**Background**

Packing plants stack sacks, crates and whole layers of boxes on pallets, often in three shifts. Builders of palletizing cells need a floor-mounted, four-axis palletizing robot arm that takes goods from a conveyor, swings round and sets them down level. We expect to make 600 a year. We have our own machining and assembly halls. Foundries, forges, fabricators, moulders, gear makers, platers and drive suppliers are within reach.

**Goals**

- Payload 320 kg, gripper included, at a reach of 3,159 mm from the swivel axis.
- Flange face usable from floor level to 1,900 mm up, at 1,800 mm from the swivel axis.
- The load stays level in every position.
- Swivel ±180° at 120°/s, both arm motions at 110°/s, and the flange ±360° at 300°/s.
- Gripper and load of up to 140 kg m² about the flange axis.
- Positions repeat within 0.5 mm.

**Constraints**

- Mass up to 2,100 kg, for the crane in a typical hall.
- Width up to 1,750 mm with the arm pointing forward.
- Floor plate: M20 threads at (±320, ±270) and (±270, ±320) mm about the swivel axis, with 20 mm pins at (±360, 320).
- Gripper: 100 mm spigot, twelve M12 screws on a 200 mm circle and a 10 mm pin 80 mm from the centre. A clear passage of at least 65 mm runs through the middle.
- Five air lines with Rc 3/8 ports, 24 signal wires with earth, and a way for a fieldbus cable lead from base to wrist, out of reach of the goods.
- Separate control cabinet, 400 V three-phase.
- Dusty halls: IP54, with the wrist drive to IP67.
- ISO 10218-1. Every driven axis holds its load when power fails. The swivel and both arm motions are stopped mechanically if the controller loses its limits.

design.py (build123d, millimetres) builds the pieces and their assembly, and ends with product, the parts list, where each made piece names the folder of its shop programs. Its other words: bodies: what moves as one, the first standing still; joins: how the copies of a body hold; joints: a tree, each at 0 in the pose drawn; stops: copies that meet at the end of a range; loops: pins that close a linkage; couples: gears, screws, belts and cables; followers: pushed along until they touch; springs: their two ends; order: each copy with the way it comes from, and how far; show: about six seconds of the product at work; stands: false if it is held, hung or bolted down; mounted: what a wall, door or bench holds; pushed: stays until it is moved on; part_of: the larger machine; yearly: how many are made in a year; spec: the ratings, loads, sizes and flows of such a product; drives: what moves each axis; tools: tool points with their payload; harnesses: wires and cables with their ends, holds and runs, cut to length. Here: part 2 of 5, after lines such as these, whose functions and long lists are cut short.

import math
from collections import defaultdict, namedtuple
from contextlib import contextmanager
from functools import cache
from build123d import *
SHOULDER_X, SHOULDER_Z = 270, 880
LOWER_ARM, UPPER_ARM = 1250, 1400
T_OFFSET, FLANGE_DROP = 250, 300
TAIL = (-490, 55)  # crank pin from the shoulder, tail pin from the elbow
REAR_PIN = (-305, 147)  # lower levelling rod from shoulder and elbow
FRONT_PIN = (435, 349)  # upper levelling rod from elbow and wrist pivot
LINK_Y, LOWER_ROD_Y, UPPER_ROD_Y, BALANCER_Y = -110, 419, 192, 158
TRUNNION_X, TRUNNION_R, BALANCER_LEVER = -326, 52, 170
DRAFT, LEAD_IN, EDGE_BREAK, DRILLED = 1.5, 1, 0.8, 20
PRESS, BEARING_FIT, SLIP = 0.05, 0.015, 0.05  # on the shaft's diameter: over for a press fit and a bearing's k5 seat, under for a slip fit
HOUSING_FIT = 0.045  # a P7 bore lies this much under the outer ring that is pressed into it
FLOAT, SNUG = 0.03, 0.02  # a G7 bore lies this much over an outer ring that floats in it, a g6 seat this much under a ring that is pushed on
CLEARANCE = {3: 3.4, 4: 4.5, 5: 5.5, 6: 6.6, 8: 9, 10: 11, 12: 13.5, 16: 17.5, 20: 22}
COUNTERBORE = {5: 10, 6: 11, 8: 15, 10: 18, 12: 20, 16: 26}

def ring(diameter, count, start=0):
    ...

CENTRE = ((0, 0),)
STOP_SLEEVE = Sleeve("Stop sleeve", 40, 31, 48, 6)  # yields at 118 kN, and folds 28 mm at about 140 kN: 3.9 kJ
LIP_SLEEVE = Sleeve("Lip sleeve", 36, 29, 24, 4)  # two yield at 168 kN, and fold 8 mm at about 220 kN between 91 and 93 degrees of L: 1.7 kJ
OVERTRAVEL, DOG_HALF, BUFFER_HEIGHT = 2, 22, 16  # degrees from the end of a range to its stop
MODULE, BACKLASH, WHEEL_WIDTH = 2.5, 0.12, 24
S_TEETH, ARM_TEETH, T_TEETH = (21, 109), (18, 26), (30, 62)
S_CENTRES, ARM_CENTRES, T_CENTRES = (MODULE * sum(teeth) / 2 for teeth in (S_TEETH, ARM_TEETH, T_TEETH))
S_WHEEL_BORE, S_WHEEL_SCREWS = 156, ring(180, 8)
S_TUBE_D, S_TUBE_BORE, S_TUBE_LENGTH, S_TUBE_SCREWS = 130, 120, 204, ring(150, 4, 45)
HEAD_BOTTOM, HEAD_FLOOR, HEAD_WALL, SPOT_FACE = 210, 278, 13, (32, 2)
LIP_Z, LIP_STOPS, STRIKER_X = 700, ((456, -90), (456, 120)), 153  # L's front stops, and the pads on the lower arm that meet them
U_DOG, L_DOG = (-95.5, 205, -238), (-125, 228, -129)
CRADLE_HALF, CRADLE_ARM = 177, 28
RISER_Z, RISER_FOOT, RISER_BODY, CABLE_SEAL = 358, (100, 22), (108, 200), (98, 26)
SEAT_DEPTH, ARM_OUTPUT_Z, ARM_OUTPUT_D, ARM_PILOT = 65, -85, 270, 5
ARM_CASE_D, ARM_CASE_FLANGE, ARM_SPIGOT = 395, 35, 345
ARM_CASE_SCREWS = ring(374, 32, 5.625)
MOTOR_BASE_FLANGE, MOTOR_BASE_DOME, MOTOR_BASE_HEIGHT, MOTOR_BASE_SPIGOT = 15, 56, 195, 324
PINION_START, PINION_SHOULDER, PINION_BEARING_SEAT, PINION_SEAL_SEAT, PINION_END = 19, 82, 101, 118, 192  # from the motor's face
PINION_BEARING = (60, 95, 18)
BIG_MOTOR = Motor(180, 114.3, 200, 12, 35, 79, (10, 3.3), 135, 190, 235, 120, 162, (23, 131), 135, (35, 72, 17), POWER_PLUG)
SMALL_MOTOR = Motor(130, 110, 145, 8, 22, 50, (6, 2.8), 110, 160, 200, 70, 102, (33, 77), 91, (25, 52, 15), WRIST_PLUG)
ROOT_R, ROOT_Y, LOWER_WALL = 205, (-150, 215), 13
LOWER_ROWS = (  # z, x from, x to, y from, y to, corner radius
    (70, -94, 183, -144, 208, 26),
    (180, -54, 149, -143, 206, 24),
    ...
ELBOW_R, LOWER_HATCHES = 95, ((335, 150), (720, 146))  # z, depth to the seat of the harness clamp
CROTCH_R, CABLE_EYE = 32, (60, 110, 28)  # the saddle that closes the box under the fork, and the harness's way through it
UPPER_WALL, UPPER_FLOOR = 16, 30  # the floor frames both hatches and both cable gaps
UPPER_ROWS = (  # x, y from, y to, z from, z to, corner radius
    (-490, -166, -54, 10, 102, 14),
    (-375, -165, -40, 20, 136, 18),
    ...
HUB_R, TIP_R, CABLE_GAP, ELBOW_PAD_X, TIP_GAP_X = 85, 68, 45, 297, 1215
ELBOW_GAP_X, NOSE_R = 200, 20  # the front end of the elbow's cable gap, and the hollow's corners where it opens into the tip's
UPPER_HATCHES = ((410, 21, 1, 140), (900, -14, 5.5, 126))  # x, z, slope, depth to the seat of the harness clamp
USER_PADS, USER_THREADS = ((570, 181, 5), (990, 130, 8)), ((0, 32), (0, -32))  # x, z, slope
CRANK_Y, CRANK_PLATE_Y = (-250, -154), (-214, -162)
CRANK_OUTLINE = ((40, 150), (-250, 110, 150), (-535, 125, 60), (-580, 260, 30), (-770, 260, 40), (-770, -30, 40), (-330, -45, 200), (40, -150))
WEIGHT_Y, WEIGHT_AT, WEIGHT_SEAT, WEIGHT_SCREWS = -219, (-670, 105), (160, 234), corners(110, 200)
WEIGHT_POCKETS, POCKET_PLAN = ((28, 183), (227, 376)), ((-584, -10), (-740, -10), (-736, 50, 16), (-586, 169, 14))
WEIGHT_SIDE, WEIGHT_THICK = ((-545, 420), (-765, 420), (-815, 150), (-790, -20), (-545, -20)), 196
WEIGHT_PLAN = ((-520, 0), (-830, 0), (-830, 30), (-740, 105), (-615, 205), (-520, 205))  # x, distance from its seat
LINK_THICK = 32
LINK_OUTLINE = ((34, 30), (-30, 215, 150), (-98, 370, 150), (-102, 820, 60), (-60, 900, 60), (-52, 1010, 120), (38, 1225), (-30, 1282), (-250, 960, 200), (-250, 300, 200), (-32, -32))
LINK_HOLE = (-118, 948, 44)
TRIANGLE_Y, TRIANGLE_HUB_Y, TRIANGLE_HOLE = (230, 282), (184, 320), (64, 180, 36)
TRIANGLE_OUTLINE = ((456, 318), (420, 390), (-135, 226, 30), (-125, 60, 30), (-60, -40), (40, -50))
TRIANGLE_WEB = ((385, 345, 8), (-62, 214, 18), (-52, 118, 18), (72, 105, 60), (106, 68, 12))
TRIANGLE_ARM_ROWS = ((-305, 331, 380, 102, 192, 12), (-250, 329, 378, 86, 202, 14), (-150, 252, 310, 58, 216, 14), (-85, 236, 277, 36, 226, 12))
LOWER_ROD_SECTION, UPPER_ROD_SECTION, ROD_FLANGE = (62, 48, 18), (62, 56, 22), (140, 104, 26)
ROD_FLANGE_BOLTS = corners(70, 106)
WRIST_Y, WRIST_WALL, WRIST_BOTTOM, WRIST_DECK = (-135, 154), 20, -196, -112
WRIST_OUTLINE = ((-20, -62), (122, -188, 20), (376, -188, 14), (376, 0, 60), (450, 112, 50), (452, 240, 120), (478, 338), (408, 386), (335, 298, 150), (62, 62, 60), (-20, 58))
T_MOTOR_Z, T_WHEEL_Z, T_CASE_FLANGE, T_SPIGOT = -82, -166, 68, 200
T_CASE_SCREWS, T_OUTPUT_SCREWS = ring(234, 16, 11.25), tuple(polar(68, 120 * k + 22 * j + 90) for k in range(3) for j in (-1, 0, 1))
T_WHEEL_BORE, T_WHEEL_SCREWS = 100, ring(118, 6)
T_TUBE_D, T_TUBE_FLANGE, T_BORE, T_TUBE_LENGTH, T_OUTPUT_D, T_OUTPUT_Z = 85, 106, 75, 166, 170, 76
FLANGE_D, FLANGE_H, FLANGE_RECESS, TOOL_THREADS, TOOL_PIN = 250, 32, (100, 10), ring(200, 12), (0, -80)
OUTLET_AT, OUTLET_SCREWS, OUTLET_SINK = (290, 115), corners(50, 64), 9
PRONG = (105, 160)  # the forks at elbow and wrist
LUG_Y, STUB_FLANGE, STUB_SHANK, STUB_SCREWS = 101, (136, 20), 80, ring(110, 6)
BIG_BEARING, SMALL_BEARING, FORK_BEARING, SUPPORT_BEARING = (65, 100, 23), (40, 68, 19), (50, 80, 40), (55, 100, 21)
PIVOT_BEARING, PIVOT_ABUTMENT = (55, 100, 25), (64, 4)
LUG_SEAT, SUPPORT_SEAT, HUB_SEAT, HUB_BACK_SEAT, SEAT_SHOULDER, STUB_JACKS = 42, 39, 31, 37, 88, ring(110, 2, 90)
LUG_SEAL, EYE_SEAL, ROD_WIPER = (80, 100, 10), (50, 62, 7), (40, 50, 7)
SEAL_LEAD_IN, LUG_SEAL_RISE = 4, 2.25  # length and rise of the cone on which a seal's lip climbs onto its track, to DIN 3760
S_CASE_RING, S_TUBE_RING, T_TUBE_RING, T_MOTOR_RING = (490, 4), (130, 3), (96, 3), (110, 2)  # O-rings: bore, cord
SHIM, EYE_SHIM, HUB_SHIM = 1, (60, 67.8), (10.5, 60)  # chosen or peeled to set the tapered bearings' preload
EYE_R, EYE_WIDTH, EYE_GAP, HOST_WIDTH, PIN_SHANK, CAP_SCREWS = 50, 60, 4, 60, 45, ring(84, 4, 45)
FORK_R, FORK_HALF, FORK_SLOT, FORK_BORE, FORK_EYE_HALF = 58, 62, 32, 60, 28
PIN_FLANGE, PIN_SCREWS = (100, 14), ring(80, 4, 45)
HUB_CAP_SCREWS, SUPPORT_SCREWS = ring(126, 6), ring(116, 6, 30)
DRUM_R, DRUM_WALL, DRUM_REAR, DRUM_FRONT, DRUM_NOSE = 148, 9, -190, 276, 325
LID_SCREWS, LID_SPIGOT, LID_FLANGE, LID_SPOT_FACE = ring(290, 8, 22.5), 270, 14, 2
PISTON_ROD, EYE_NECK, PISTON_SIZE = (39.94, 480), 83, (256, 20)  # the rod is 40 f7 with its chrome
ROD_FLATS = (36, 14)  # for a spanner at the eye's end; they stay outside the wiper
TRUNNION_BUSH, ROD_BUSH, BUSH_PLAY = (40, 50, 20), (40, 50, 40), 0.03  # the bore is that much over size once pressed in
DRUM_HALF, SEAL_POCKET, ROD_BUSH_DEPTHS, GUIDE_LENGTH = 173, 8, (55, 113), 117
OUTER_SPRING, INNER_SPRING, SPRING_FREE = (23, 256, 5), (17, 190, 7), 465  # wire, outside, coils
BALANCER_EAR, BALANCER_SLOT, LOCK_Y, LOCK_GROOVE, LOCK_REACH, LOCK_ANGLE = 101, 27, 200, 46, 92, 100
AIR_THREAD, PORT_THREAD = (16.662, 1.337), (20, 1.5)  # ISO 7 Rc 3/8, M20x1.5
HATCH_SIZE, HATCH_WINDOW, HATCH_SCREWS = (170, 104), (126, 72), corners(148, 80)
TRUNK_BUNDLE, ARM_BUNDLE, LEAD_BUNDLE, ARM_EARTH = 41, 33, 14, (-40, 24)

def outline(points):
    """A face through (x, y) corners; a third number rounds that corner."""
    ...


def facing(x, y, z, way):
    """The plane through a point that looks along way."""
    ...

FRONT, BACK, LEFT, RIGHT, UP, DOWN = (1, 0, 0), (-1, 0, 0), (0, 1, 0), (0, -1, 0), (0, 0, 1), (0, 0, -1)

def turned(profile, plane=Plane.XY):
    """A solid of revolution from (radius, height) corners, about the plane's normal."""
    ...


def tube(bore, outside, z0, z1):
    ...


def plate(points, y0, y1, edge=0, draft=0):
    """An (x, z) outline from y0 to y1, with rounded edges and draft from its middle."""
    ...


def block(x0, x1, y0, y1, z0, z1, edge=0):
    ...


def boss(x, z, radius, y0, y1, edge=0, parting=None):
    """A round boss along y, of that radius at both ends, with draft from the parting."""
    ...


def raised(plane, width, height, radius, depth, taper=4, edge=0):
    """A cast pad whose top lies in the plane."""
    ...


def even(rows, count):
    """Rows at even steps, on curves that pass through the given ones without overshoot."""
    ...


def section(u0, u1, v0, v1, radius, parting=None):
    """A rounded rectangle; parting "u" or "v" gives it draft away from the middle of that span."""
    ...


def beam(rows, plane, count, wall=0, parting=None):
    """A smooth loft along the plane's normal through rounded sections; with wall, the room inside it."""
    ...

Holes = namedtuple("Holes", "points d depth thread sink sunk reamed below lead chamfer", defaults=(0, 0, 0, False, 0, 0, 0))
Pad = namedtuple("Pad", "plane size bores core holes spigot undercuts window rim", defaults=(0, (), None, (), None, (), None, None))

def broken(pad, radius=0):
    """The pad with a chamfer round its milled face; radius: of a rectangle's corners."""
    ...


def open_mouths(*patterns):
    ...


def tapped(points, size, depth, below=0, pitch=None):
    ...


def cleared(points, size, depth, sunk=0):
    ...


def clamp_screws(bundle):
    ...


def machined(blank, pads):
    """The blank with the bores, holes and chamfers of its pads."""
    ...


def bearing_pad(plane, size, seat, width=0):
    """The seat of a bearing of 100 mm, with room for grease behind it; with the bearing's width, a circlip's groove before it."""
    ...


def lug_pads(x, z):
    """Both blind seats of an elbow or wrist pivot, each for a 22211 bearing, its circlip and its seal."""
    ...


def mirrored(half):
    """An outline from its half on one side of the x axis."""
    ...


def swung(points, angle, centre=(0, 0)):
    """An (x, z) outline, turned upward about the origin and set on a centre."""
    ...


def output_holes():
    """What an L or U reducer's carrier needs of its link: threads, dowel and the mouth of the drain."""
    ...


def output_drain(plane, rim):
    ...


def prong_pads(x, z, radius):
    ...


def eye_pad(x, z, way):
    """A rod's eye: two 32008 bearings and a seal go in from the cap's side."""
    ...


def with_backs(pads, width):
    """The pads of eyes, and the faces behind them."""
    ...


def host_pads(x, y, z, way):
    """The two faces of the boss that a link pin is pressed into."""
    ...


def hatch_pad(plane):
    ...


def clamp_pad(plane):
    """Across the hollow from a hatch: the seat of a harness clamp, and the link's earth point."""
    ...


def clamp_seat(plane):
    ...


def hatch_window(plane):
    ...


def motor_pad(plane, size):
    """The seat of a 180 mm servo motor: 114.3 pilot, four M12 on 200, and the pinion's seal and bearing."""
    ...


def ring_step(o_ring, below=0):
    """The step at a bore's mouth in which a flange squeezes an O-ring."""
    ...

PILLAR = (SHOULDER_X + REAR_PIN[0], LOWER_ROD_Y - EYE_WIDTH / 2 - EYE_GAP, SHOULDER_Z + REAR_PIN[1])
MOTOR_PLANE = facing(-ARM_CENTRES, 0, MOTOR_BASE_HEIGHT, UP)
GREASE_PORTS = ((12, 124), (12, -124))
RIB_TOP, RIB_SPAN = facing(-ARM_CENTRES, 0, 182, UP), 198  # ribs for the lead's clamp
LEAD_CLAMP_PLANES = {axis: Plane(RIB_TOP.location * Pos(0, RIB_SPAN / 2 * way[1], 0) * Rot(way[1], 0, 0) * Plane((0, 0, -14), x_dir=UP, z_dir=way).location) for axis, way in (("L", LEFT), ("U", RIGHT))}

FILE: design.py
MOTOR_BASE_PADS = {
    "reducer": broken(Pad(facing(0, 0, 0, DOWN), ARM_CASE_D + 3, ((MOTOR_BASE_SPIGOT, 6),), (284, 8), (cleared(ARM_CASE_SCREWS, 12, MOTOR_BASE_FLANGE),))),
    "screw seats": Pad(facing(0, 0, MOTOR_BASE_FLANGE + SPOT_FACE[1], UP), holes=(Holes(ARM_CASE_SCREWS, 0, 0, sink=24.5, sunk=SPOT_FACE[1]),)),
    "motor": motor_pad(MOTOR_PLANE, (184, 184)),
    "grease": Pad(facing(0, 0, MOTOR_BASE_DOME, UP), holes=(tapped(GREASE_PORTS, 6, 16),)),
    **{f"{axis} clamp": Pad(plane, holes=(tapped(clamp_screws(LEAD_BUNDLE), 6, 13),)) for axis, plane in LEAD_CLAMP_PLANES.items()},
}


@cache
def motor_base_skin():
    rim = ARM_CASE_D / 2 + 1.5
    with BuildPart() as part:
        add(turned(((0, 0), (rim, 0), (rim - 0.5, MOTOR_BASE_FLANGE + SPOT_FACE[1], 1.5), (170, MOTOR_BASE_FLANGE + SPOT_FACE[1], 4), (168, 30, 5), (156, 32, 5), (150, MOTOR_BASE_DOME, 12), (0, MOTOR_BASE_DOME))))
        add(raised(MOTOR_PLANE, 184, 184, 14, MOTOR_BASE_HEIGHT - 60, 1))
        add(raised(MOTOR_PLANE.offset(-108), 196, 196, 26, MOTOR_BASE_HEIGHT - 108 - MOTOR_BASE_FLANGE, 1))
        add(raised(RIB_TOP, 66, RIB_SPAN, 4, RIB_TOP.origin.Z - 28, 1))
    return part.part


@cache
def motor_base_room():  # for the grease round the spur stage, with the boss of the pinion's bearing in it
    with BuildPart() as part:
        add(turned(((0, 0), (142, 0), (138, MOTOR_BASE_DOME - 12, 6), (0, MOTOR_BASE_DOME - 12))))
        add(raised(MOTOR_PLANE.offset(-40), 156, 156, 45, MOTOR_BASE_HEIGHT - 70, 2))
        add(turned(((0, -30), (61, -30), (59, -PINION_SEAL_SEAT - 10, 3), (0, -PINION_SEAL_SEAT - 10)), MOTOR_PLANE), mode=Mode.SUBTRACT)
    return part.part


@cache
def motor_base_casting():
    with BuildPart() as part:
        add(motor_base_skin())
        add(motor_base_room(), mode=Mode.SUBTRACT)
    return part.part


@cache
def make_motor_base():
    return machined(motor_base_casting(), MOTOR_BASE_PADS)


# ================================================================ lower arm
LOWER_HATCH_PLANES = [Plane((-44, 0, z), x_dir=UP, z_dir=BACK) for z, _ in LOWER_HATCHES]
LOWER_CLAMP_PLANES = [plane.offset(-depth) for plane, (_, depth) in zip(LOWER_HATCH_PLANES, LOWER_HATCHES)]
LOWER_OUTPUT = facing(0, ROOT_Y[1], 0, LEFT)
ARM_BUFFERS = (facing(-35, LINK_Y, 482, BACK), facing(-66, LINK_Y, 776, BACK))  # the drive link's eyes meet them with 19 and 170 degrees between the arms
BALANCER_LOCK = Plane(Pos(-BALANCER_LEVER, LOCK_Y, 0) * Rot(0, -LOCK_ANGLE, 0) * facing(LOCK_REACH, 0, 0, FRONT).location)
SUPPORT_BACK, SUPPORT_COVER_D = -95, 136
SUPPORT_DEPTH = SUPPORT_BACK - ROOT_Y[0]
SUPPORT_PAD = bearing_pad(facing(0, ROOT_Y[0], 0, RIGHT), 0, SUPPORT_SEAT, SUPPORT_BEARING[2])
LOWER_ARM_PADS = {
    "reducer": Pad(LOWER_OUTPUT, 0, ((ARM_OUTPUT_D, ARM_PILOT),), (128, 56), output_holes()),
    "drain": output_drain(LOWER_OUTPUT, ROOT_R - 2),
    "support": SUPPORT_PAD._replace(core=(SEAT_SHOULDER, SUPPORT_DEPTH + 6), undercuts=(*SUPPORT_PAD.undercuts, (SUPPORT_COVER_D + 10, SUPPORT_DEPTH, SUPPORT_DEPTH + 6))),
    "support cover": Pad(facing(0, SUPPORT_BACK, 0, LEFT), holes=(tapped(SUPPORT_SCREWS, 6, 13),)),
    "balancer": Pad(facing(-BALANCER_LEVER, ROOT_Y[1], 0, LEFT), 0, ((FORK_BEARING[0], ROOT_Y[1] - BALANCER_EAR + 1),)),
    "lock": Pad(BALANCER_LOCK, holes=(Holes(CENTRE, CLEARANCE[10], LOCK_REACH - 56), tapped(CENTRE, 10, LOCK_REACH - 20))),
    **dict(zip(("left prong", "right prong"), prong_pads(0, LOWER_ARM, ELBOW_R - 12))),
    **{f"hatch {k}": hatch_pad(plane) for k, plane in enumerate(LOWER_HATCH_PLANES, 1)},
    **{f"clamp {k}": clamp_pad(plane) for k, plane in enumerate(LOWER_CLAMP_PLANES, 1)},
    **{f"buffer {k}": Pad(plane, holes=(tapped(CENTRE, 8, 26),)) for k, plane in enumerate(ARM_BUFFERS, 1)},
}


@cache
def lower_arm_skin():
    with BuildPart() as part:
        add(beam(LOWER_ROWS, Plane.XY, 15, parting="v"))
        add(boss(0, 0, ROOT_R - 3, *ROOT_Y, edge=5))
        add(turned(((0, -PRONG[1]), (ELBOW_R - 12, -PRONG[1]), (ELBOW_R, 12 - PRONG[1], 8), (ELBOW_R + 3, 0), (ELBOW_R, PRONG[1] - 12, 8), (ELBOW_R - 12, PRONG[1]), (0, PRONG[1])), facing(0, 0, LOWER_ARM, LEFT)))
        for plane in LOWER_HATCH_PLANES:
            add(raised(plane, *HATCH_SIZE, 14, 16, 10))
        for plane in ARM_BUFFERS:
            add(turned(((0, 0), (18, 0), (20, plane.origin.X + 20), (0, plane.origin.X + 20)), plane))
        add(raised(facing(100, -160, 300, RIGHT), 90, 80, 20, 30, 8, 1.5))  # pad of the zeroing mark
        add(turned(((0, 0), (11, 0, 2), (12, -40), (0, -40)), BALANCER_LOCK))
        angle, radius, y = L_DOG  # dog of the rear stop
        add(plate(swung(((ROOT_R - 15, DOG_HALF), (radius + 22, DOG_HALF, 4), (radius + 22, -DOG_HALF, 10), (ROOT_R - 34, -90)), angle), y - 19, y + 19))
        add([turned(((0, 0), (21, 0), (25, -16), (0, -16)), facing(STRIKER_X, y, x - SHOULDER_X, FRONT)) for x, y in LIP_STOPS])
    return part.part


def shank_room():
    """It ends under the saddle, which turns the prongs' opposed forces into torsion of the closed box: 76 MPa at the rated torque of S"""
    with BuildPart() as part:
        add(beam(LOWER_ROWS[:5] + ((880, -33, 90, -136, 143, 30), (950, -29, 56, -134, 138, 36)), Plane.XY, 12, LOWER_WALL))
        fillet(part.edges().group_by(Axis.Z)[-1], 16)
    return part.part


@cache
def lower_arm_room():
    """All that the cores form: the hollow shank and root, the root's window, and the elbow's fork."""
    slot = (BALANCER_Y - BALANCER_SLOT, BALANCER_Y + BALANCER_SLOT)
    with BuildPart() as part:
        add(shank_room())
        add(turned(((0, -130), (ROOT_R - 17, -130, 12), (ROOT_R - 17, 190, 12), (0, 190)), facing(0, 0, 0, LEFT)))
        add(plate(((260, -30, 30), (260, -260, 30), (-260, -260, 30), (-260, 70, 30), (0, 70, 30), (60, -30, 30)), -108, 70, 24))
        add(block(100, 260, -62, 4, -90, 112, 28))
        add(plate(((-125, -75, 30), (-125, 75, 30), (-260, 110), (-260, -110)), BALANCER_EAR + 3, slot[0] + 5), mode=Mode.SUBTRACT)
        add(block(-280, -100, 20, BALANCER_EAR + 3, -62, 62))
        add(plate(((-50, -240), (-108, -70, 60), (-108, 60, 20), (-150, 240), (-300, 240), (-300, -240)), *slot))
        add(plate(((160, 682), (78, 940, 120), (20, 985, 60), (-120, 972), (-120, 1400), (240, 1400), (240, 682)), -PRONG[0], PRONG[0], CROTCH_R))
        add(raised(facing(14, 0, 1010, UP), *CABLE_EYE, 100, 0))
        for plane in LOWER_HATCH_PLANES:
            add(hatch_window(plane))
        # seats of the clamps, and bosses of the support bearing and the reducer's threads, which leave room for the balancer's eye
        add([clamp_seat(plane) for plane in LOWER_CLAMP_PLANES], mode=Mode.SUBTRACT)
        add(turned(((0, SUPPORT_BACK + 3), (SUPPORT_COVER_D / 2 + 2, SUPPORT_BACK + 3), (79, -136), (0, -136)), facing(0, 0, 0, LEFT)), mode=Mode.SUBTRACT)
        rib = LIP_STOPS[0][0] - SHOULDER_X  # behind the place that meets the front stops
        add(plate(((84, rib - 9, 6), (84, rib + 9, 6), (200, rib + 12), (200, rib - 12)), -200, 250), mode=Mode.SUBTRACT)
        add(turned(((0, 164), (124, 164, 4), (126, 200), (0, 200)), facing(0, 0, 0, LEFT)), mode=Mode.SUBTRACT)
        add(boss(-BALANCER_LEVER, 0, FORK_R + 3, *slot))
    return part.part


@cache
def lower_arm_casting():
    with BuildPart() as part:
        add(lower_arm_skin())
        add(lower_arm_room(), mode=Mode.SUBTRACT)
        # ears of the balancer's pin
        add(boss(-BALANCER_LEVER, 0, FORK_R, BALANCER_EAR, BALANCER_Y - BALANCER_SLOT))
        add(boss(-BALANCER_LEVER, 0, FORK_R, BALANCER_Y + BALANCER_SLOT, ROOT_Y[1]))
    return part.part


@cache
def make_lower_arm():
    return machined(lower_arm_casting(), LOWER_ARM_PADS)


# ================================================================ crank and counterweight
def fork_pad(way, radius=FORK_R, holes=()):
    """A prong of a fork that holds the drive link."""
    return Pad(facing(TAIL[0], LINK_Y + FORK_HALF * way[1], TAIL[1], way), 2 * radius, ((FORK_BORE, FORK_HALF - FORK_SLOT + 1),), None, holes)


STUB_RECESS = CRANK_Y[1] - CRANK_Y[0] - (PRONG[1] - PRONG[0])
PIN_RECESS, INNER_PRONG_R = LINK_Y - FORK_HALF - CRANK_PLATE_Y[0], 46
CRANK_OUTPUT, CRANK_HUB_R = facing(0, CRANK_Y[0], 0, RIGHT), 165
CRANK_PADS = {
    "reducer": Pad(CRANK_OUTPUT, 2 * CRANK_HUB_R, ((ARM_OUTPUT_D, ARM_PILOT), (STUB_FLANGE[0] + 4, STUB_RECESS), (STUB_SHANK, CRANK_Y[1] - CRANK_Y[0] + 1)), None,
                   (*output_holes(), tapped(STUB_SCREWS, 10, 24, STUB_RECESS))),
    "drain": output_drain(CRANK_OUTPUT, CRANK_HUB_R + 1),
    "inner prong": fork_pad(LEFT, INNER_PRONG_R),
    "outer prong": Pad(facing(TAIL[0], CRANK_PLATE_Y[0], TAIL[1], RIGHT), 0, ((PIN_FLANGE[0] + 2, PIN_RECESS), (FORK_BORE, PIN_RECESS + FORK_HALF - FORK_SLOT + 1)), None, (tapped(PIN_SCREWS, 8, 18, PIN_RECESS),)),
    "weight": Pad(facing(WEIGHT_AT[0], WEIGHT_Y, WEIGHT_AT[1], RIGHT), WEIGHT_SEAT, holes=(cleared(WEIGHT_SCREWS, 16, CRANK_PLATE_Y[1] - WEIGHT_Y),)),
}


def crank_dog():
    """It meets the sleeves of both U stops"""
    angle, radius, _ = U_DOG
    flank = ((CRANK_HUB_R - 10, DOG_HALF + 14), (radius - 22, DOG_HALF, 10), (radius + 22, DOG_HALF, 4))
    with BuildPart() as part:
        add(plate(swung(mirrored(flank), angle), CRANK_Y[0] - 6, sum(CRANK_PLATE_Y) - CRANK_Y[0] + 6, draft=1))
        split(bisect_by=facing(0, CRANK_PLATE_Y[1], 0, RIGHT))
        add(turned(((0, -4), (CRANK_HUB_R + 7, -4, 3), (CRANK_HUB_R + 9, 10), (0, 10)), CRANK_OUTPUT), mode=Mode.SUBTRACT)  # clear of the reducer
    return part.part


@cache
def crank_casting():
    inner = LINK_Y + FORK_SLOT
    with BuildPart() as part:
        add(plate(CRANK_OUTLINE, *CRANK_PLATE_Y, 8, DRAFT))
        add(boss(0, 0, CRANK_HUB_R, *CRANK_Y, edge=8, parting=sum(CRANK_PLATE_Y) / 2))
        add(turned(((72, -140), (76, -198, 10), (144, -198, 10), (148, -140)), facing(0, 0, 0, LEFT)), mode=Mode.SUBTRACT)
        add(raised(CRANK_PADS["weight"].plane, *WEIGHT_SEAT, 20, 12))
        add(crank_dog())
        # fork of the drive link, bridged on the side that the link never reaches
        add(boss(*TAIL, FORK_R, CRANK_PLATE_Y[1] - 10, LINK_Y - FORK_SLOT))
        add(boss(*TAIL, INNER_PRONG_R, inner, LINK_Y + FORK_HALF))
        add(plate(((-478, 97), (-330, 30, 20), (-330, -36, 20), (-450, -32, 30), (-514, 20)), inner + 3, LINK_Y + FORK_HALF - 4, 5))
        add(plate(((-402, 22, 12), (-337, 16, 14), (-337, -28, 14), (-435, -24, 10)), CRANK_PLATE_Y[1] - 10, inner + 12))
    return part.part


@cache
def make_crank():
    return machined(crank_casting(), CRANK_PADS)


COUNTERWEIGHT_PADS = {
    "seat": Pad(facing(WEIGHT_AT[0], WEIGHT_Y, WEIGHT_AT[1], LEFT), WEIGHT_SEAT, holes=(tapped(WEIGHT_SCREWS, 16, 38),)),
    "lifting thread": Pad(facing(-650, WEIGHT_Y - 80, 419, UP), holes=(tapped(CENTRE, 12, 24),)),
}


@cache
def counterweight_skin():
    with BuildPart() as part:
        with BuildSketch(Plane.XZ.offset(4 - WEIGHT_Y)):
            add(outline(WEIGHT_SIDE))
        extrude(amount=WEIGHT_THICK, taper=DRAFT)
        with BuildSketch():
            add(outline([(x, WEIGHT_Y - out) for x, out in WEIGHT_PLAN]))
        extrude(amount=500, both=True, mode=Mode.INTERSECT)
        fillet(part.edges(), 16)
        add(raised(COUNTERWEIGHT_PADS["seat"].plane, *WEIGHT_SEAT, 20, 14))
    return part.part


def weight_pocket(z0, z1):
    with BuildPart() as part:
        with BuildSketch(Plane.XY.offset(z0)):
            add(outline([(x, WEIGHT_Y - out, *radius) for x, out, *radius in POCKET_PLAN]))
        extrude(amount=z1 - z0)
        fillet(part.edges().filter_by(Plane.XY).filter_by(lambda edge: edge.center().Y < WEIGHT_Y), 8)
    return part.part


@cache
def counterweight_casting():
    with BuildPart() as part:
        add(counterweight_skin())
        add([weight_pocket(*span) for span in WEIGHT_POCKETS], mode=Mode.SUBTRACT)  # cored out, as the foundry pours no wall over 60 mm
    return part.part


@cache
def make_counterweight():
    return machined(counterweight_casting(), COUNTERWEIGHT_PADS)


# ================================================================ drive link
def fork_eye_pad(x, z, half):
    """The seat of a sealed SL04 5010 bearing, which is pressed in against a shoulder."""
    return Pad(facing(x, half, z, LEFT), 2 * FORK_R - 4, ((FORK_BEARING[1] - HOUSING_FIT, half + FORK_BEARING[2] / 2), (FORK_BEARING[1] - 6, 2 * half + 1)))


DRIVE_LINK_PADS = with_backs({"foot": fork_eye_pad(0, 0, FORK_EYE_HALF), "top": fork_eye_pad(0, LOWER_ARM, FORK_EYE_HALF)}, 2 * FORK_EYE_HALF)


@cache
def drive_link_casting():
    x, z, d = LINK_HOLE
    with BuildPart() as part:
        add(plate(LINK_OUTLINE, -LINK_THICK / 2, LINK_THICK / 2, 7, DRAFT))
        for end in (0, LOWER_ARM):
            add(boss(0, end, FORK_R - 2, -FORK_EYE_HALF, FORK_EYE_HALF))
        add(turned(((0, -20), (d / 2 + 3, -20), (d / 2, 0), (d / 2 + 3, 20), (0, 20)), facing(x, 0, z, LEFT)), mode=Mode.SUBTRACT)  # lifting eye
    return part.part


@cache
def make_drive_link():
    return machined(drive_link_casting(), DRIVE_LINK_PADS)


# ================================================================ upper arm
UPPER_HATCH_PLANES = [Plane(Pos(x, 0, z) * Rot(0, slope, 0) * Rot(180, 0, 0)) for x, z, slope, _ in UPPER_HATCHES]
UPPER_CLAMP_PLANES = [plane.offset(-hatch[3]) for plane, hatch in zip(UPPER_HATCH_PLANES, UPPER_HATCHES)]
USER_PLANES = [Plane(Pos(x, 0, z) * Rot(0, slope, 0)) for x, z, slope in USER_PADS]
UPPER_ARM_PADS = {
    **dict(zip(("left hub", "right hub"), lug_pads(0, 0))),
    **dict(zip(("left tip", "right tip"), lug_pads(UPPER_ARM, 0))),
    "left tail": broken(fork_pad(LEFT, holes=(tapped(PIN_SCREWS, 8, 18),))),
    "right tail": broken(fork_pad(RIGHT)),
    **{f"hatch {k}": hatch_pad(plane) for k, plane in enumerate(UPPER_HATCH_PLANES, 1)},
    **{f"clamp {k}": clamp_pad(plane) for k, plane in enumerate(UPPER_CLAMP_PLANES, 1)},
    **{f"user {k}": Pad(plane, holes=open_mouths(tapped(USER_THREADS, 8, 13))) for k, plane in enumerate(USER_PLANES, 1)},
}


@cache
def upper_arm_skin():
    with BuildPart() as part:
        add(beam(UPPER_ROWS, Plane.YZ, 25, parting="u"))
        add(plate(((-150, 70), (-70, -HUB_R + 8, 72), (78, -HUB_R + 8, 72), (130, 8, 50), (270, 40), (270, 70)), -89, 89, 10, DRAFT))
        for x in (0, UPPER_ARM):
            add(boss(x, 0, TIP_R, -LUG_Y, LUG_Y))
        add(boss(*TAIL, FORK_R, LINK_Y - FORK_HALF, LINK_Y + FORK_HALF))
        for plane in UPPER_HATCH_PLANES:
            add(raised(plane, *HATCH_SIZE, 14, 18, 12))
        # pads for the user's valves and hose guides
        for plane in USER_PLANES:
            add(raised(plane, 40, 100, 10, 18, 12))
        # on the underside: the rim of the tip's cable gap, and a pad ahead of the elbow's
        add(raised(Plane(Pos(1240, 0, -52) * Rot(0, 5, 0) * Rot(180, 0, 0)), 110, 124, 30, 18, 12))
        add(raised(facing(ELBOW_PAD_X, 0, 4, DOWN), 36, 140, 10, 28, 8))
    return part.part


def upper_core_rows():
    """The beam's rows as its core follows them: from the elbow on the floor is thick, and the side walls grow into the tip's solid prongs"""
    rows = [(x, y0, y1, z0 + (UPPER_FLOOR - UPPER_WALL) * (x >= 0), z1, radius) for x, y0, y1, z0, z1, radius in UPPER_ROWS]
    nose = CABLE_GAP - 1 + UPPER_WALL
    return rows[:-2] + [(x, -nose, nose, z0, z1, NOSE_R + UPPER_WALL) for x, _, _, z0, z1, _ in rows[-2:]]


@cache
def upper_arm_room():
    """All that the cores form: the hollow beam, the cable gaps at both pivots, and the tail's fork."""
    with BuildPart() as part:
        add(beam(even(upper_core_rows(), 25)[1:-1], Plane.YZ, 23, UPPER_WALL))
        add(plate(((-600, 190), (-468, 190), (-290, -30), (-600, -30)), -200, 100), mode=Mode.SUBTRACT)
        add(plate(((-190, -140), (-190, -10), (-50, 2, 20), (-20, 110), (100, 110), (100, -140)), -CABLE_GAP, CABLE_GAP, 30))  # the tail stays a closed box up to the lugs
        add(raised(facing(ELBOW_GAP_X / 2, 0, 110, UP), ELBOW_GAP_X, 2 * CABLE_GAP, CABLE_GAP - 1, 250, 0))  # the gap's round end
        add(block(TIP_GAP_X, 1550, -CABLE_GAP, CABLE_GAP, -140, 160, 40))
        add(plate(((-600, 170), (-450, 138, 30), (-395, 75, 60), (-310, -30), (-600, -60)), LINK_Y - FORK_SLOT, LINK_Y + FORK_SLOT, 4))
        for plane in UPPER_HATCH_PLANES:
            add(hatch_window(plane))
        # the seats of the clamps and the elbow's bearing lugs stand into the room
        add([clamp_seat(plane) for plane in UPPER_CLAMP_PLANES], mode=Mode.SUBTRACT)
        for y0, y1 in ((-LUG_Y - 20, -CABLE_GAP - 1), (CABLE_GAP + 1, LUG_Y + 20)):
            add(boss(0, 0, TIP_R + 4, y0, y1), mode=Mode.SUBTRACT)
    return part.part


@cache
def upper_arm_casting():
    with BuildPart() as part:
        add(upper_arm_skin())
        add(upper_arm_room(), mode=Mode.SUBTRACT)
    return part.part


@cache
def make_upper_arm():
    return machined(upper_arm_casting(), UPPER_ARM_PADS)


# ================================================================ triangle and levelling rods
HORN_Y, TRIANGLE_TIP_Y = UPPER_ROD_Y - EYE_WIDTH / 2 - EYE_GAP, UPPER_ROD_Y + EYE_WIDTH / 2 + EYE_GAP
ARM_POCKET = Plane(Pos(-184, 322, 140) * Rot(0, 0, -36) * facing(0, 0, 0, LEFT).location)  # its floor, in the rear arm's outer face

TRIANGLE_PADS = {
    "hub": broken(Pad(facing(0, TRIANGLE_HUB_Y[1], 0, LEFT), 152, ((BIG_BEARING[1] - HOUSING_FIT, HUB_SEAT),), (SEAT_SHOULDER, TRIANGLE_HUB_Y[1] - TRIANGLE_HUB_Y[0] - HUB_BACK_SEAT), (tapped(HUB_CAP_SCREWS, 6, 15),))),
    "hub back": bearing_pad(facing(0, TRIANGLE_HUB_Y[0], 0, RIGHT), 168, HUB_BACK_SEAT),
    **dict(zip(("rear pin", "rear cover"), host_pads(REAR_PIN[0], PILLAR[1], REAR_PIN[1], LEFT))),
    **dict(zip(("front pin", "front cover"), host_pads(FRONT_PIN[0], TRIANGLE_TIP_Y, FRONT_PIN[1], RIGHT))),
}


@cache
def triangle_casting():
    (y0, y1), (x, z, d) = TRIANGLE_Y, TRIANGLE_HOLE
    middle = (y0 + y1) / 2
    with BuildPart() as part:
        add(plate(TRIANGLE_OUTLINE, y0, y1, 8, DRAFT))
        for y in TRIANGLE_Y:
            add(plate(TRIANGLE_WEB, y - 15, y + 15, 5, 6), mode=Mode.SUBTRACT)
        add(beam(TRIANGLE_ARM_ROWS, Plane.YZ, 9, parting="u"))
        add(raised(ARM_POCKET, 110, 44, 14, 40, 12).mirror(ARM_POCKET), mode=Mode.SUBTRACT)
        add(turned(((0, TRIANGLE_HUB_Y[0]), (84, TRIANGLE_HUB_Y[0], 5), (88, middle), (86, y1 + 6, 8), (77, y1 + 12, 5), (76, TRIANGLE_HUB_Y[1]), (0, TRIANGLE_HUB_Y[1])), facing(0, 0, 0, LEFT)))
        add(boss(*REAR_PIN, EYE_R, PILLAR[1] - HOST_WIDTH, PILLAR[1]))
        add(boss(*FRONT_PIN, EYE_R, TRIANGLE_TIP_Y, TRIANGLE_TIP_Y + HOST_WIDTH))
        add(turned(((0, y0), (d / 2 + 4, y0), (d / 2, middle), (d / 2 + 4, y1), (0, y1)), facing(x, 0, z, LEFT)), mode=Mode.SUBTRACT)  # lifting eye
    return part.part


@cache
def make_triangle():
    return machined(triangle_casting(), TRIANGLE_PADS)


LOWER_ROD_PADS = with_backs({"foot": eye_pad(0, 0, LEFT), "top": eye_pad(0, LOWER_ARM, LEFT)}, EYE_WIDTH)


@cache
def lower_rod_casting():
    deep, wide, radius = LOWER_ROD_SECTION
    with BuildPart() as part:
        with BuildSketch():
            add(section(-deep / 2, deep / 2, -wide / 2, wide / 2, radius, "v"))
        extrude(amount=LOWER_ARM)
        for end, way in ((0, 1), (LOWER_ARM, -1)):
            add(boss(0, end, EYE_R, -EYE_WIDTH / 2, EYE_WIDTH / 2))
            add(plate(((44, end), (35, end + way * 100, 9), (-35, end + way * 100, 9), (-44, end)), -26, 26, 7, DRAFT))
    return part.part


@cache
def make_lower_rod():
    return machined(lower_rod_casting(), LOWER_ROD_PADS)


UPPER_ROD_PADS = {
    **with_backs({"eye": eye_pad(0, 0, RIGHT)}, EYE_WIDTH),
    "flange": Pad(facing(UPPER_ARM / 2, 0, 0, FRONT), (ROD_FLANGE[1], ROD_FLANGE[0]), holes=(cleared(ROD_FLANGE_BOLTS, 12, ROD_FLANGE[2]),)),
}


@cache
def upper_rod_half_casting():
    (high, wide, radius), (flange_high, flange_wide, flange) = UPPER_ROD_SECTION, ROD_FLANGE
    shank = section(-wide / 2, wide / 2, -high / 2, high / 2, radius, "u")
    end = UPPER_ARM / 2
    with BuildPart() as part:
        with BuildSketch(Plane.YZ.offset(end)):
            add(section(-flange_wide / 2, flange_wide / 2, -flange_high / 2, flange_high / 2, 14, "u"))
        extrude(amount=-flange)
        with BuildSketch(Plane.YZ.offset(20)):
            add(section(-25, 25, -high / 2, high / 2, 6, "u"))
        with BuildSketch(Plane.YZ.offset(240)):
            add(shank)
        loft()
        with BuildSketch(Plane.YZ.offset(240)):
            add(shank)
        extrude(amount=end - 250)
        add(plate(((0, 42), (90, 35, 9), (90, -35, 9), (0, -42)), -27.5, 27.5, 7, DRAFT))  # collar of the eye
        add(boss(0, 0, EYE_R, -EYE_WIDTH / 2, EYE_WIDTH / 2))
    return part.part


@cache
def make_upper_rod_half():
    return machined(upper_rod_half_casting(), UPPER_ROD_PADS)


# ================================================================ wrist housing
T_MOTOR_PLANE = facing(T_OFFSET, -T_CENTRES, T_MOTOR_Z, UP)
STRUT_Y, WRIST_CLAMP_X, T_GREASE_PORTS = 113, 104, ((50, 50), (-50, 50))
WRIST_PADS = {
    **dict(zip(("left ear", "right ear"), prong_pads(0, 0, TIP_R + 2))),
    **dict(zip(("horn", "horn cover"), host_pads(FRONT_PIN[0], HORN_Y, FRONT_PIN[1], LEFT))),
    "reducer": broken(Pad(facing(T_OFFSET, 0, WRIST_BOTTOM, DOWN), 262, ((T_SPIGOT, 12),), (176, 20), (tapped(T_CASE_SCREWS, 8, 16),))),
    "tube seal": Pad(facing(T_OFFSET, 0, WRIST_DECK - 18, DOWN), 0, ((105, 11),), (92, 20)),
    "motor": broken(Pad(T_MOTOR_PLANE, (134, 134), (ring_step(T_MOTOR_RING), (SMALL_MOTOR.pilot, 6)), (90, 10), (tapped(ring(SMALL_MOTOR.bolt_circle, 4, 45), 8, 20),)), 12),
    "outlet": Pad(facing(OUTLET_AT[0], WRIST_Y[1] + 8, OUTLET_AT[1], LEFT), holes=open_mouths(cleared(OUTLET_SCREWS, 6, WRIST_WALL + 8, OUTLET_SINK))),
    "clamp": Pad(facing(WRIST_CLAMP_X, 0, WRIST_DECK, UP), holes=(tapped(clamp_screws(ARM_BUNDLE), 6, 12),)),
    "grease": Pad(facing(T_OFFSET, 0, WRIST_DECK, UP), holes=(tapped(T_GREASE_PORTS, 6, 20),)),
}


def wrist_struts():
    """From both ears down to the deck, into which they sweep with a wide radius"""
    with BuildPart() as part:
        add(plate(((-35, -48), (120, -182, 20), (200, -182), (200, -100), (105, -80, 60), (48, 35)), -PRONG[1] + 6, WRIST_Y[1] - 6, 8))
        with BuildSketch(Plane.YZ):
            add(outline(((-STRUT_Y, 100), (-STRUT_Y, WRIST_DECK - 1, 44), (STRUT_Y, WRIST_DECK - 1, 44), (STRUT_Y, 100))))
        extrude(amount=250, both=True, mode=Mode.SUBTRACT)
        with BuildSketch():
            RectangleRounded(150, 2 * STRUT_Y - 4, 40)
        extrude(amount=-250, mode=Mode.SUBTRACT)
    return part.part


@cache
def wrist_casting():
    inside = WRIST_Y[1] - WRIST_WALL
    with BuildPart() as part:
        add(plate(WRIST_OUTLINE, *WRIST_Y, 12))
        # open to the right: a deck, the left wall, and a front wall that slopes up to the horn
        add(plate(((-100, -250), (72, -250), (72, WRIST_DECK, 12), (358, WRIST_DECK, 14), (358, 5, 78), (432, 117, 32), (434, 440), (-100, 440)), -200, inside, 8), mode=Mode.SUBTRACT)
        with BuildSketch(Plane.YZ.offset(330)):
            add(outline(((-200, -84), (-112, -84, 30), (-20, 60, 100), (10, 130, 100), (104, 270, 60), (104, 450), (-200, 450))))
        extrude(amount=200, mode=Mode.SUBTRACT)
        add(wrist_struts())
        for y0, y1 in ((-PRONG[1], -PRONG[0]), PRONG):
            add(boss(0, 0, TIP_R + 2, y0, y1, 1.5))
        add(boss(*FRONT_PIN, EYE_R, HORN_Y - HOST_WIDTH, HORN_Y))
        add(raised(WRIST_PADS["outlet"].plane, 76, 92, 10, 14, 10))
        add(raised(facing(388, 0, -168, FRONT), 36, 32, 6, 16, 6))  # pad of the zeroing mark
        add(turned(((0, 0), (131, 0), (133, -18, 4), (120, -30), (0, -30)), WRIST_PADS["reducer"].plane))
        # the T motor's seat and the room of its gears
        add(raised(T_MOTOR_PLANE, 134, 134, 12, 102, 1))
        add(turned(((0, 0), (88, 0), (87, -40), (0, -40)), WRIST_PADS["reducer"].plane), mode=Mode.SUBTRACT)
        add(plate(((128, T_WHEEL_Z, 8), (356, T_WHEEL_Z, 10), (356, WRIST_DECK - 18, 10), (106, WRIST_DECK - 18, 7)), WRIST_Y[0] + WRIST_WALL, inside, 6), mode=Mode.SUBTRACT)
        add(turned(((0, 0), (45, 0), (44, -88, 2), (0, -88)), T_MOTOR_PLANE), mode=Mode.SUBTRACT)
    return part.part


@cache
def make_wrist_housing():
    return machined(wrist_casting(), WRIST_PADS)


# ================================================================ balancer
ALONG_DRUM = facing(0, 0, 0, FRONT)
DRUM_PADS = {
    "lid": Pad(facing(DRUM_REAR, 0, 0, BACK), 2 * DRUM_R + 14, ((LID_SPIGOT, 8),), (264, 40), (tapped(LID_SCREWS, 8, 20),)),
    "nose": Pad(facing(DRUM_NOSE, 0, 0, FRONT), 84, ((ROD_BUSH[1], ROD_BUSH_DEPTHS[1]),), (44, GUIDE_LENGTH + 1)),
    "grease": Pad(facing(DRUM_NOSE - 13, 0, 43.5, UP), holes=(tapped(CENTRE, 6, 21),)),
    **{name: Pad(facing(0, DRUM_HALF * way[1], 0, way), 84, ((EYE_SEAL[1], SEAL_POCKET), (TRUNNION_BUSH[1], SEAL_POCKET + TRUNNION_BUSH[2]))) for name, way in (("left", LEFT), ("right", RIGHT))},
}


@cache
def drum_skin():
    rim, band = DRUM_R + 7, ((DRUM_R, -62, 6), (DRUM_R + 3, -56, 6), (DRUM_R + 3, 56, 6), (DRUM_R, 62, 6))
    with BuildPart() as part:
        add(turned(((0, DRUM_REAR), (rim, DRUM_REAR), (rim, DRUM_REAR + 30, 6), (DRUM_R, DRUM_REAR + 44, 10), *band, (DRUM_R, DRUM_FRONT + 16, 22), (44, DRUM_FRONT + 26, 10), (42, DRUM_NOSE), (0, DRUM_NOSE)), ALONG_DRUM))
        add(turned(((0, -DRUM_HALF), (42, -DRUM_HALF), (75, 0), (42, DRUM_HALF), (0, DRUM_HALF)), facing(0, 0, 0, LEFT)))
    return part.part


@cache
def drum_room():
    bore = DRUM_R - DRUM_WALL
    return turned(((0, DRUM_REAR + 30), (132, DRUM_REAR + 30), (bore, DRUM_REAR + 44), (bore, DRUM_FRONT, 8), (74, DRUM_FRONT), (71, DRUM_FRONT - 8), (38, DRUM_FRONT - 8, 6), (35, DRUM_NOSE - GUIDE_LENGTH, 3), (0, DRUM_NOSE - GUIDE_LENGTH)), ALONG_DRUM)


@cache
def drum_casting():
    with BuildPart() as part:
        add(drum_skin())
        add(drum_room(), mode=Mode.SUBTRACT)
    return part.part


@cache
def make_balancer_drum():
    return machined(drum_casting(), DRUM_PADS)


LID_PADS = {
    "rim": Pad(facing(0, 0, 0, DOWN), 2 * DRUM_R + 14, holes=(cleared(LID_SCREWS, 8, LID_FLANGE),), spigot=(LID_SPIGOT - 2 * SLIP, 6)),
    "screw seats": Pad(facing(0, 0, LID_FLANGE, UP), holes=(Holes(LID_SCREWS, 0, 0, sink=COUNTERBORE[8], sunk=LID_SPOT_FACE),)),
    "jack": Pad(facing(0, 0, 45, UP), holes=(tapped(CENTRE, PORT_THREAD[0], 26, pitch=PORT_THREAD[1]),)),
}


@cache
def lid_casting():
    """A dished lid on a spigot; the ring inside it is the piston's rear stop. A jack screw in its middle takes the springs' force off pin and trunnions."""
    rim, spigot = DRUM_R + 7, LID_SPIGOT / 2 - SLIP
    return turned(((0, 22), (34, 22, 4), (36, -4, 3), (50, -4, 3), (54, 22, 6), (112, 22, 8), (122, -6), (spigot, -6), (spigot, 0), (rim, 0),
                   (rim - 1, LID_FLANGE, 2), (135, LID_FLANGE, 3), (126, 31, 12), (72, 31, 4), (71, 45, 3), (0, 45)))


@cache
def make_balancer_lid():
    return machined(lid_casting(), LID_PADS)


BALANCER_EYE_HALF = BALANCER_SLOT - 3
BALANCER_EYE_PADS = {"eye": fork_eye_pad(0, 0, BALANCER_EYE_HALF), "neck": Pad(facing(-EYE_NECK, 0, 0, BACK), (42, 46), holes=(tapped(CENTRE, 20, 30),))}


@cache
def balancer_eye_casting():
    with BuildPart() as part:
        add(beam(((-EYE_NECK, -21, 21, -23, 23, 10), (-30, -21, 21, -38, 38, 10)), Plane.YZ, 2, parting="u"))
        add(boss(0, 0, FORK_R - 2, -BALANCER_EYE_HALF, BALANCER_EYE_HALF))
    return part.part


@cache
def make_balancer_eye():
    return machined(balancer_eye_casting(), BALANCER_EYE_PADS)


# ================================================================ turned pieces
# Round: from z = start upward, the outside and the bore as ((diameter, up to z), ...), the faces that have holes, and the lead-ins for seals as {z: rise}.
Round = namedtuple("Round", "start outside bore pads leads", defaults=((), {}, {}))


def end_face(z, way, *holes):
    return Pad(facing(0, 0, z, way), holes=holes)


def contour(start, steps, inside=False, leads=()):
    """(radius, z) along stepped diameters, with a lead-in on every turned corner that stands out: a seal's at the heights in leads."""
    radii, out = [d / 2 for d, _ in steps], -1 if inside else 1
    levels, points = [start] + [z for _, z in steps], []
    for k, radius in enumerate(radii):
        for other, z, way in ((k - 1, levels[k], 1), (k + 1, levels[k + 1], -1)):
            proud = radius > (DRILLED / 2 if inside else 0) and (not 0 <= other < len(radii) or out * (radius - radii[other]) > EDGE_BREAK)
            rise, length = (leads[z], SEAL_LEAD_IN) if z in leads else (EDGE_BREAK, EDGE_BREAK)
            points += [(radius - out * rise, z), (radius, z + way * length)][::way] if proud else [(radius, z)]
    return list(dict.fromkeys(points))


def round_piece(shape):
    bore = shape.bore or ((0, shape.outside[-1][1]),)
    return machined(turned(contour(shape.start, shape.outside, leads=shape.leads) + contour(shape.start, bore, True)[::-1]), shape.pads)


STUB_SEAT, END_PLATE = LUG_Y - LUG_SEAT - PRONG[1] - SHIM, 8
STUB_SHOULDER = STUB_SEAT + PIVOT_BEARING[2]
# No anvil reaches the inner rings in the arm's blind seats, and they only rock: the stubs are pushed in, with g6 seats
STUB_STEPS = ((PIVOT_BEARING[0] - SNUG, STUB_SHOULDER), (PIVOT_ABUTMENT[0], STUB_SHOULDER + PIVOT_ABUTMENT[1]), (STUB_SHANK - SLIP, 0), STUB_FLANGE)
STUB_LEAD = {STUB_SHOULDER + PIVOT_ABUTMENT[1]: LUG_SEAL_RISE}
STUB_HOLES = {"flange": end_face(STUB_FLANGE[1], UP, cleared(STUB_SCREWS, 10, STUB_FLANGE[1], 10)), "jacks": end_face(STUB_FLANGE[1], UP, tapped(STUB_JACKS, 10, STUB_FLANGE[1] + 3))}
# The triangle's two 32013 stand back to back, with 111 mm between their load centres: 17 kN on each at most
HUB_SHOULDER, HUB_STACK = (y - PRONG[1] - SHIM for y in (TRIANGLE_HUB_Y[0] + HUB_BACK_SEAT - BIG_BEARING[2], TRIANGLE_HUB_Y[1] - HUB_SEAT + BIG_BEARING[2]))
EYE_SEAT = EYE_GAP + EYE_WIDTH - 48
EYE_STACK = EYE_SEAT + 2 * SMALL_BEARING[2]
FORK_SEAT, FORK_STACK = FORK_BEARING[2] / 2 - FORK_HALF, END_PLATE - 2 * FORK_HALF
END_THREAD = tapped(CENTRE, 10, 22)
PIN_FLANGE_HOLES = {"flange": end_face(PIN_FLANGE[1], UP, cleared(PIN_SCREWS, 8, PIN_FLANGE[1], 8))}

GREASE_WAY = (10, 12)  # from a stub's tip up to its nipple
PIVOT_STUB = Round(STUB_SEAT, STUB_STEPS, (GREASE_WAY, (0, STUB_FLANGE[1])), {**STUB_HOLES, "grease": end_face(STUB_FLANGE[1], UP, tapped(CENTRE, 6, 10))}, STUB_LEAD)
SUPPORT_STUB = PIVOT_STUB._replace(outside=((SUPPORT_BEARING[0] + BEARING_FIT, STUB_SHOULDER), *STUB_STEPS[1:]))  # its k5 seat alone holds the NU211's inner ring
ELBOW_SHAFT = Round(STUB_SEAT, STUB_STEPS + ((STUB_SHANK - SLIP, HUB_SHOULDER), (BIG_BEARING[0] - SNUG, HUB_STACK - SHIM)), (GREASE_WAY, (0, HUB_STACK - SHIM)),
                    {**STUB_HOLES, "end": end_face(HUB_STACK - SHIM, UP, END_THREAD),
                     "grease": Pad(Plane(Rot(0, 0, 150) * facing(STUB_FLANGE[0] / 2, 0, 8, FRONT).location), holes=(Holes(CENTRE, 5, 65), tapped(CENTRE, 6, 10)))},
                    {**STUB_LEAD, HUB_SHOULDER: LUG_SEAL_RISE})
HUB_CAP = Round(-7, ((BIG_BEARING[1] - 2 * SLIP, 0), (148, 14)), ((90, 2), (0, 14)), {"top": end_face(14, UP, cleared(HUB_CAP_SCREWS, 6, 14, 6), tapped(CENTRE, 6, 14))})
CONE_ABUTMENT, EYE_TRACK = 46, EYE_SEAT - 4  # the abutment and the end of the seal's track are clear of the cage of a 32008
LINK_PIN = Round(2 - HOST_WIDTH, ((PIN_SHANK + PRESS, 0), (EYE_SEAL[0], EYE_TRACK), (CONE_ABUTMENT, EYE_SEAT), (SMALL_BEARING[0] + BEARING_FIT, EYE_STACK - 0.5)), (),
                 {"tip": end_face(EYE_STACK - 0.5, UP, END_THREAD), "foot": end_face(2 - HOST_WIDTH, DOWN, END_THREAD)}, {EYE_TRACK: (EYE_SEAL[0] - CONE_ABUTMENT) / 2})
EYE_CAP = Round(SHIM - 10, ((SMALL_BEARING[1] - SLIP, 0), (2 * EYE_R - 1, 10)), ((60, 0), (0, 10)), {"top": end_face(10, UP, cleared(CAP_SCREWS, 6, 10, 6), tapped(CENTRE, 6, 12))})
BEARING_PLATE, END_PLATE_DISC, PIN_COVER = (Round(0, ((d, END_PLATE),), (), {"top": end_face(END_PLATE, UP, cleared(CENTRE, 10, END_PLATE))}) for d in (CONE_ABUTMENT, 56, 78))
COUNTERSINK = 22.4  # ISO 10642 M10
FORK_PIN = Round(FORK_STACK + 0.5, ((FORK_BEARING[0] + BEARING_FIT, FORK_SEAT), (FORK_BORE - SLIP, 0), PIN_FLANGE), (), {**PIN_FLANGE_HOLES, "tip": end_face(FORK_STACK + 0.5, DOWN, END_THREAD)})
SLEEVE_LENGTH = FORK_SEAT - FORK_BEARING[2] - FORK_STACK
FORK_SLEEVE = Round(0, ((FORK_BORE - SLIP, SLEEVE_LENGTH),), ((FORK_BEARING[0] + 0.1, SLEEVE_LENGTH),))
PIN_JOURNAL, LOCK_Z = FORK_BEARING[0] - SNUG, BALANCER_EAR - LOCK_Y
BALANCER_PIN = Round(BALANCER_EAR + 2 - ROOT_Y[1], ((PIN_JOURNAL, LOCK_Z - 6), (LOCK_GROOVE, LOCK_Z + 6), (PIN_JOURNAL, 0), (60, 8)), (),
                     {"head": end_face(8, UP, END_THREAD)})  # pushed in and drawn by a handle in its head's thread; a set screw sits in its groove
TRUNNION_SHOULDER, TRUNNION_TOP = DRUM_HALF - SEAL_POCKET + 0.3 - CRADLE_HALF - CRADLE_ARM, PIN_FLANGE[1] + 4  # the shoulders leave the drum 0.3 mm each way
TRUNNION = Round(TRUNNION_SHOULDER + 1 - TRUNNION_BUSH[2], ((TRUNNION_BUSH[0] - SLIP, TRUNNION_SHOULDER), (EYE_SEAL[0] - SLIP, 0), PIN_FLANGE, (56, TRUNNION_TOP)), ((8, 8), (0, TRUNNION_TOP)),
                 {**PIN_FLANGE_HOLES, "grease": end_face(TRUNNION_TOP, UP, tapped(CENTRE, 6, 12))})
SPRING_STEP, ROD_SEAT = 8, 6
PISTON = Round(-PISTON_SIZE[1], ((PISTON_SIZE[0], 0), (OUTER_SPRING[1] - 2 * OUTER_SPRING[0] - 3, SPRING_STEP), (INNER_SPRING[1] - 2 * INNER_SPRING[0] - 3, 2 * SPRING_STEP)),
               ((CLEARANCE[20], ROD_SEAT), (ROD_BUSH[0] + SLIP, 2 * SPRING_STEP)))
PISTON_BAR = Round(0, (PISTON_ROD,), (), {"eye": end_face(PISTON_ROD[1], UP, tapped(CENTRE, 20, 40)), "piston": end_face(0, DOWN, tapped(CENTRE, 20, 40))})
S_TUBE = Round(-10, ((S_TUBE_D - SLIP, 0), (166, 6), (S_TUBE_D, S_TUBE_LENGTH)), ((S_TUBE_BORE, S_TUBE_LENGTH),), {"flange": end_face(0, DOWN, cleared(S_TUBE_SCREWS, 6, 6))})
CABLE_RISER = Round(-RISER_FOOT[1], ((RISER_FOOT[0] + PRESS, 0), RISER_BODY), ((90, RISER_BODY[1] - CABLE_SEAL[1]), (CABLE_SEAL[0], RISER_BODY[1])))
T_TUBE = Round(-T_TUBE_LENGTH, ((T_TUBE_D, 0), (T_TUBE_FLANGE - SLIP, 5)), ((T_BORE, 5),))
FLANGE_SEAT = T_OUTPUT_Z - FLANGE_DROP - WRIST_BOTTOM
# the tool's face: 100 H7 recess, twelve M12 on 200, one 10 H7 pin hole
TOOL_FLANGE = Round(-FLANGE_H, ((FLANGE_D, 0),), ((T_OUTPUT_D, FLANGE_SEAT), (T_TUBE_FLANGE, FLANGE_SEAT + 5), (T_BORE, -FLANGE_RECESS[1]), (FLANGE_RECESS[0], 0)),
                    {"face": end_face(0, UP, tapped(TOOL_THREADS, 12, 18), cleared(T_OUTPUT_SCREWS, 10, -FLANGE_SEAT, 11), Holes((TOOL_PIN,), 10, 10, reamed=True))})
SHAFT_WASHER = Round(0, ((38, 4),), (), {"top": end_face(4, UP, cleared(CENTRE, 8, 4))})


def sleeve_shape(sleeve):
    return Round(0, ((sleeve.outside, sleeve.length),), ((CLEARANCE[6], sleeve.bottom), (sleeve.bore, sleeve.length)))


def countersunk(shape):
    with BuildPart() as part:
        add(round_piece(shape))
        add(turned(((0, END_PLATE), (COUNTERSINK / 2, END_PLATE), (0, END_PLATE - COUNTERSINK / 2))), mode=Mode.SUBTRACT)
    return part.part


@cache
def make_pivot_stub():
    return round_piece(PIVOT_STUB)


@cache
def make_support_stub():
    return round_piece(SUPPORT_STUB)


@cache
def make_elbow_shaft():
    return round_piece(ELBOW_SHAFT)


@cache
def make_bearing_plate():
    return countersunk(BEARING_PLATE)


@cache
def make_hub_cap():
    return round_piece(HUB_CAP)


@cache
def make_link_pin():
    return round_piece(LINK_PIN)


@cache
def make_eye_cap():
    return round_piece(EYE_CAP)


@cache
def make_end_plate():
    return countersunk(END_PLATE_DISC)


@cache
def make_pin_cover():
    return countersunk(PIN_COVER)


@cache
def make_fork_pin():
    return round_piece(FORK_PIN)


@cache
def make_fork_sleeve():
    return round_piece(FORK_SLEEVE)


@cache
def make_balancer_pin():
    return round_piece(BALANCER_PIN)


@cache
def make_trunnion():
    return round_piece(TRUNNION)


@cache
def make_piston():
    return round_piece(PISTON)


@cache
def make_piston_rod():
    (diameter, length), (across, flat) = PISTON_ROD, ROD_FLATS
    with BuildPart() as part:
        add(machined(tube(0, diameter, 0, length), PISTON_BAR.pads))
        add([block(-diameter, diameter, y, y + 10, length - flat, length) for y in (across / 2, -across / 2 - 10)], mode=Mode.SUBTRACT)
    return part.part


@cache
def make_stop_sleeve():
    return round_piece(sleeve_shape(STOP_SLEEVE))


@cache
def make_lip_sleeve():
    return round_piece(sleeve_shape(LIP_SLEEVE))


@cache
def make_cable_riser():
    return round_piece(CABLE_RISER)


@cache
def make_s_cable_tube():
    return round_piece(S_TUBE)


@cache
def make_t_cable_tube():
    return round_piece(T_TUBE)


@cache
def make_tool_flange():
    return round_piece(TOOL_FLANGE)


@cache
def make_shaft_washer():
    return round_piece(SHAFT_WASHER)


# ================================================================ gears
# Gear: its blank, its teeth from z0 to z1, and a DIN 6885 keyway (width, floor from the axis, z from, z to)
Gear = namedtuple("Gear", "blank teeth z0 z1 keyway", defaults=(None,))


def tip_diameter(teeth):
    return MODULE * (teeth + 2)


def pinion(teeth, motor, end, hub, screw):
    """A pinion whose stepped hub sits on the motor's keyed shaft, drawn on by one axial screw. The keyway runs out in a cross hole."""
    width, (across, top), run_out = WHEEL_WIDTH + 3, hub[-1], 8 - motor.reach
    bore = ((COUNTERBORE[screw], screw + 1 - end), (CLEARANCE[screw], -motor.reach), (motor.shaft, top))
    pads = {"run-out": Pad(facing(across / 2, 0, run_out, FRONT), holes=(Holes(CENTRE, motor.key[0] + 2, across / 2 - 4),))}
    return Gear(Round(-end, ((tip_diameter(teeth), width - end), *hub), bore, pads), teeth, -end, width - end, (motor.key[0], motor.shaft / 2 + motor.key[1], run_out, top))


def centre_gear(teeth, bore, screws, size):
    holes = end_face(WHEEL_WIDTH, UP, cleared(screws, size, WHEEL_WIDTH))
    return Gear(Round(0, ((tip_diameter(teeth), WHEEL_WIDTH),), ((bore, WHEEL_WIDTH),), {"top": holes}), teeth, 0, WHEEL_WIDTH)


PINION_HUB = PINION_BEARING[0] + BEARING_FIT  # the bearing is pressed on against the shoulder, and goes in with the motor
S_PINION, ARM_PINION = (pinion(teeth[0], BIG_MOTOR, PINION_END, ((neck, -PINION_SEAL_SEAT - 3), (PINION_HUB, -PINION_SHOULDER), (68, -PINION_START)), 8) for teeth, neck in ((S_TEETH, 42), (ARM_TEETH, 38)))
T_PINION = pinion(T_TEETH[0], SMALL_MOTOR, T_MOTOR_Z - T_WHEEL_Z + 1, ((42, -10),), 6)
S_WHEEL = centre_gear(S_TEETH[1], S_WHEEL_BORE, S_WHEEL_SCREWS, 8)
T_WHEEL = centre_gear(T_TEETH[1], T_WHEEL_BORE, T_WHEEL_SCREWS, 6)
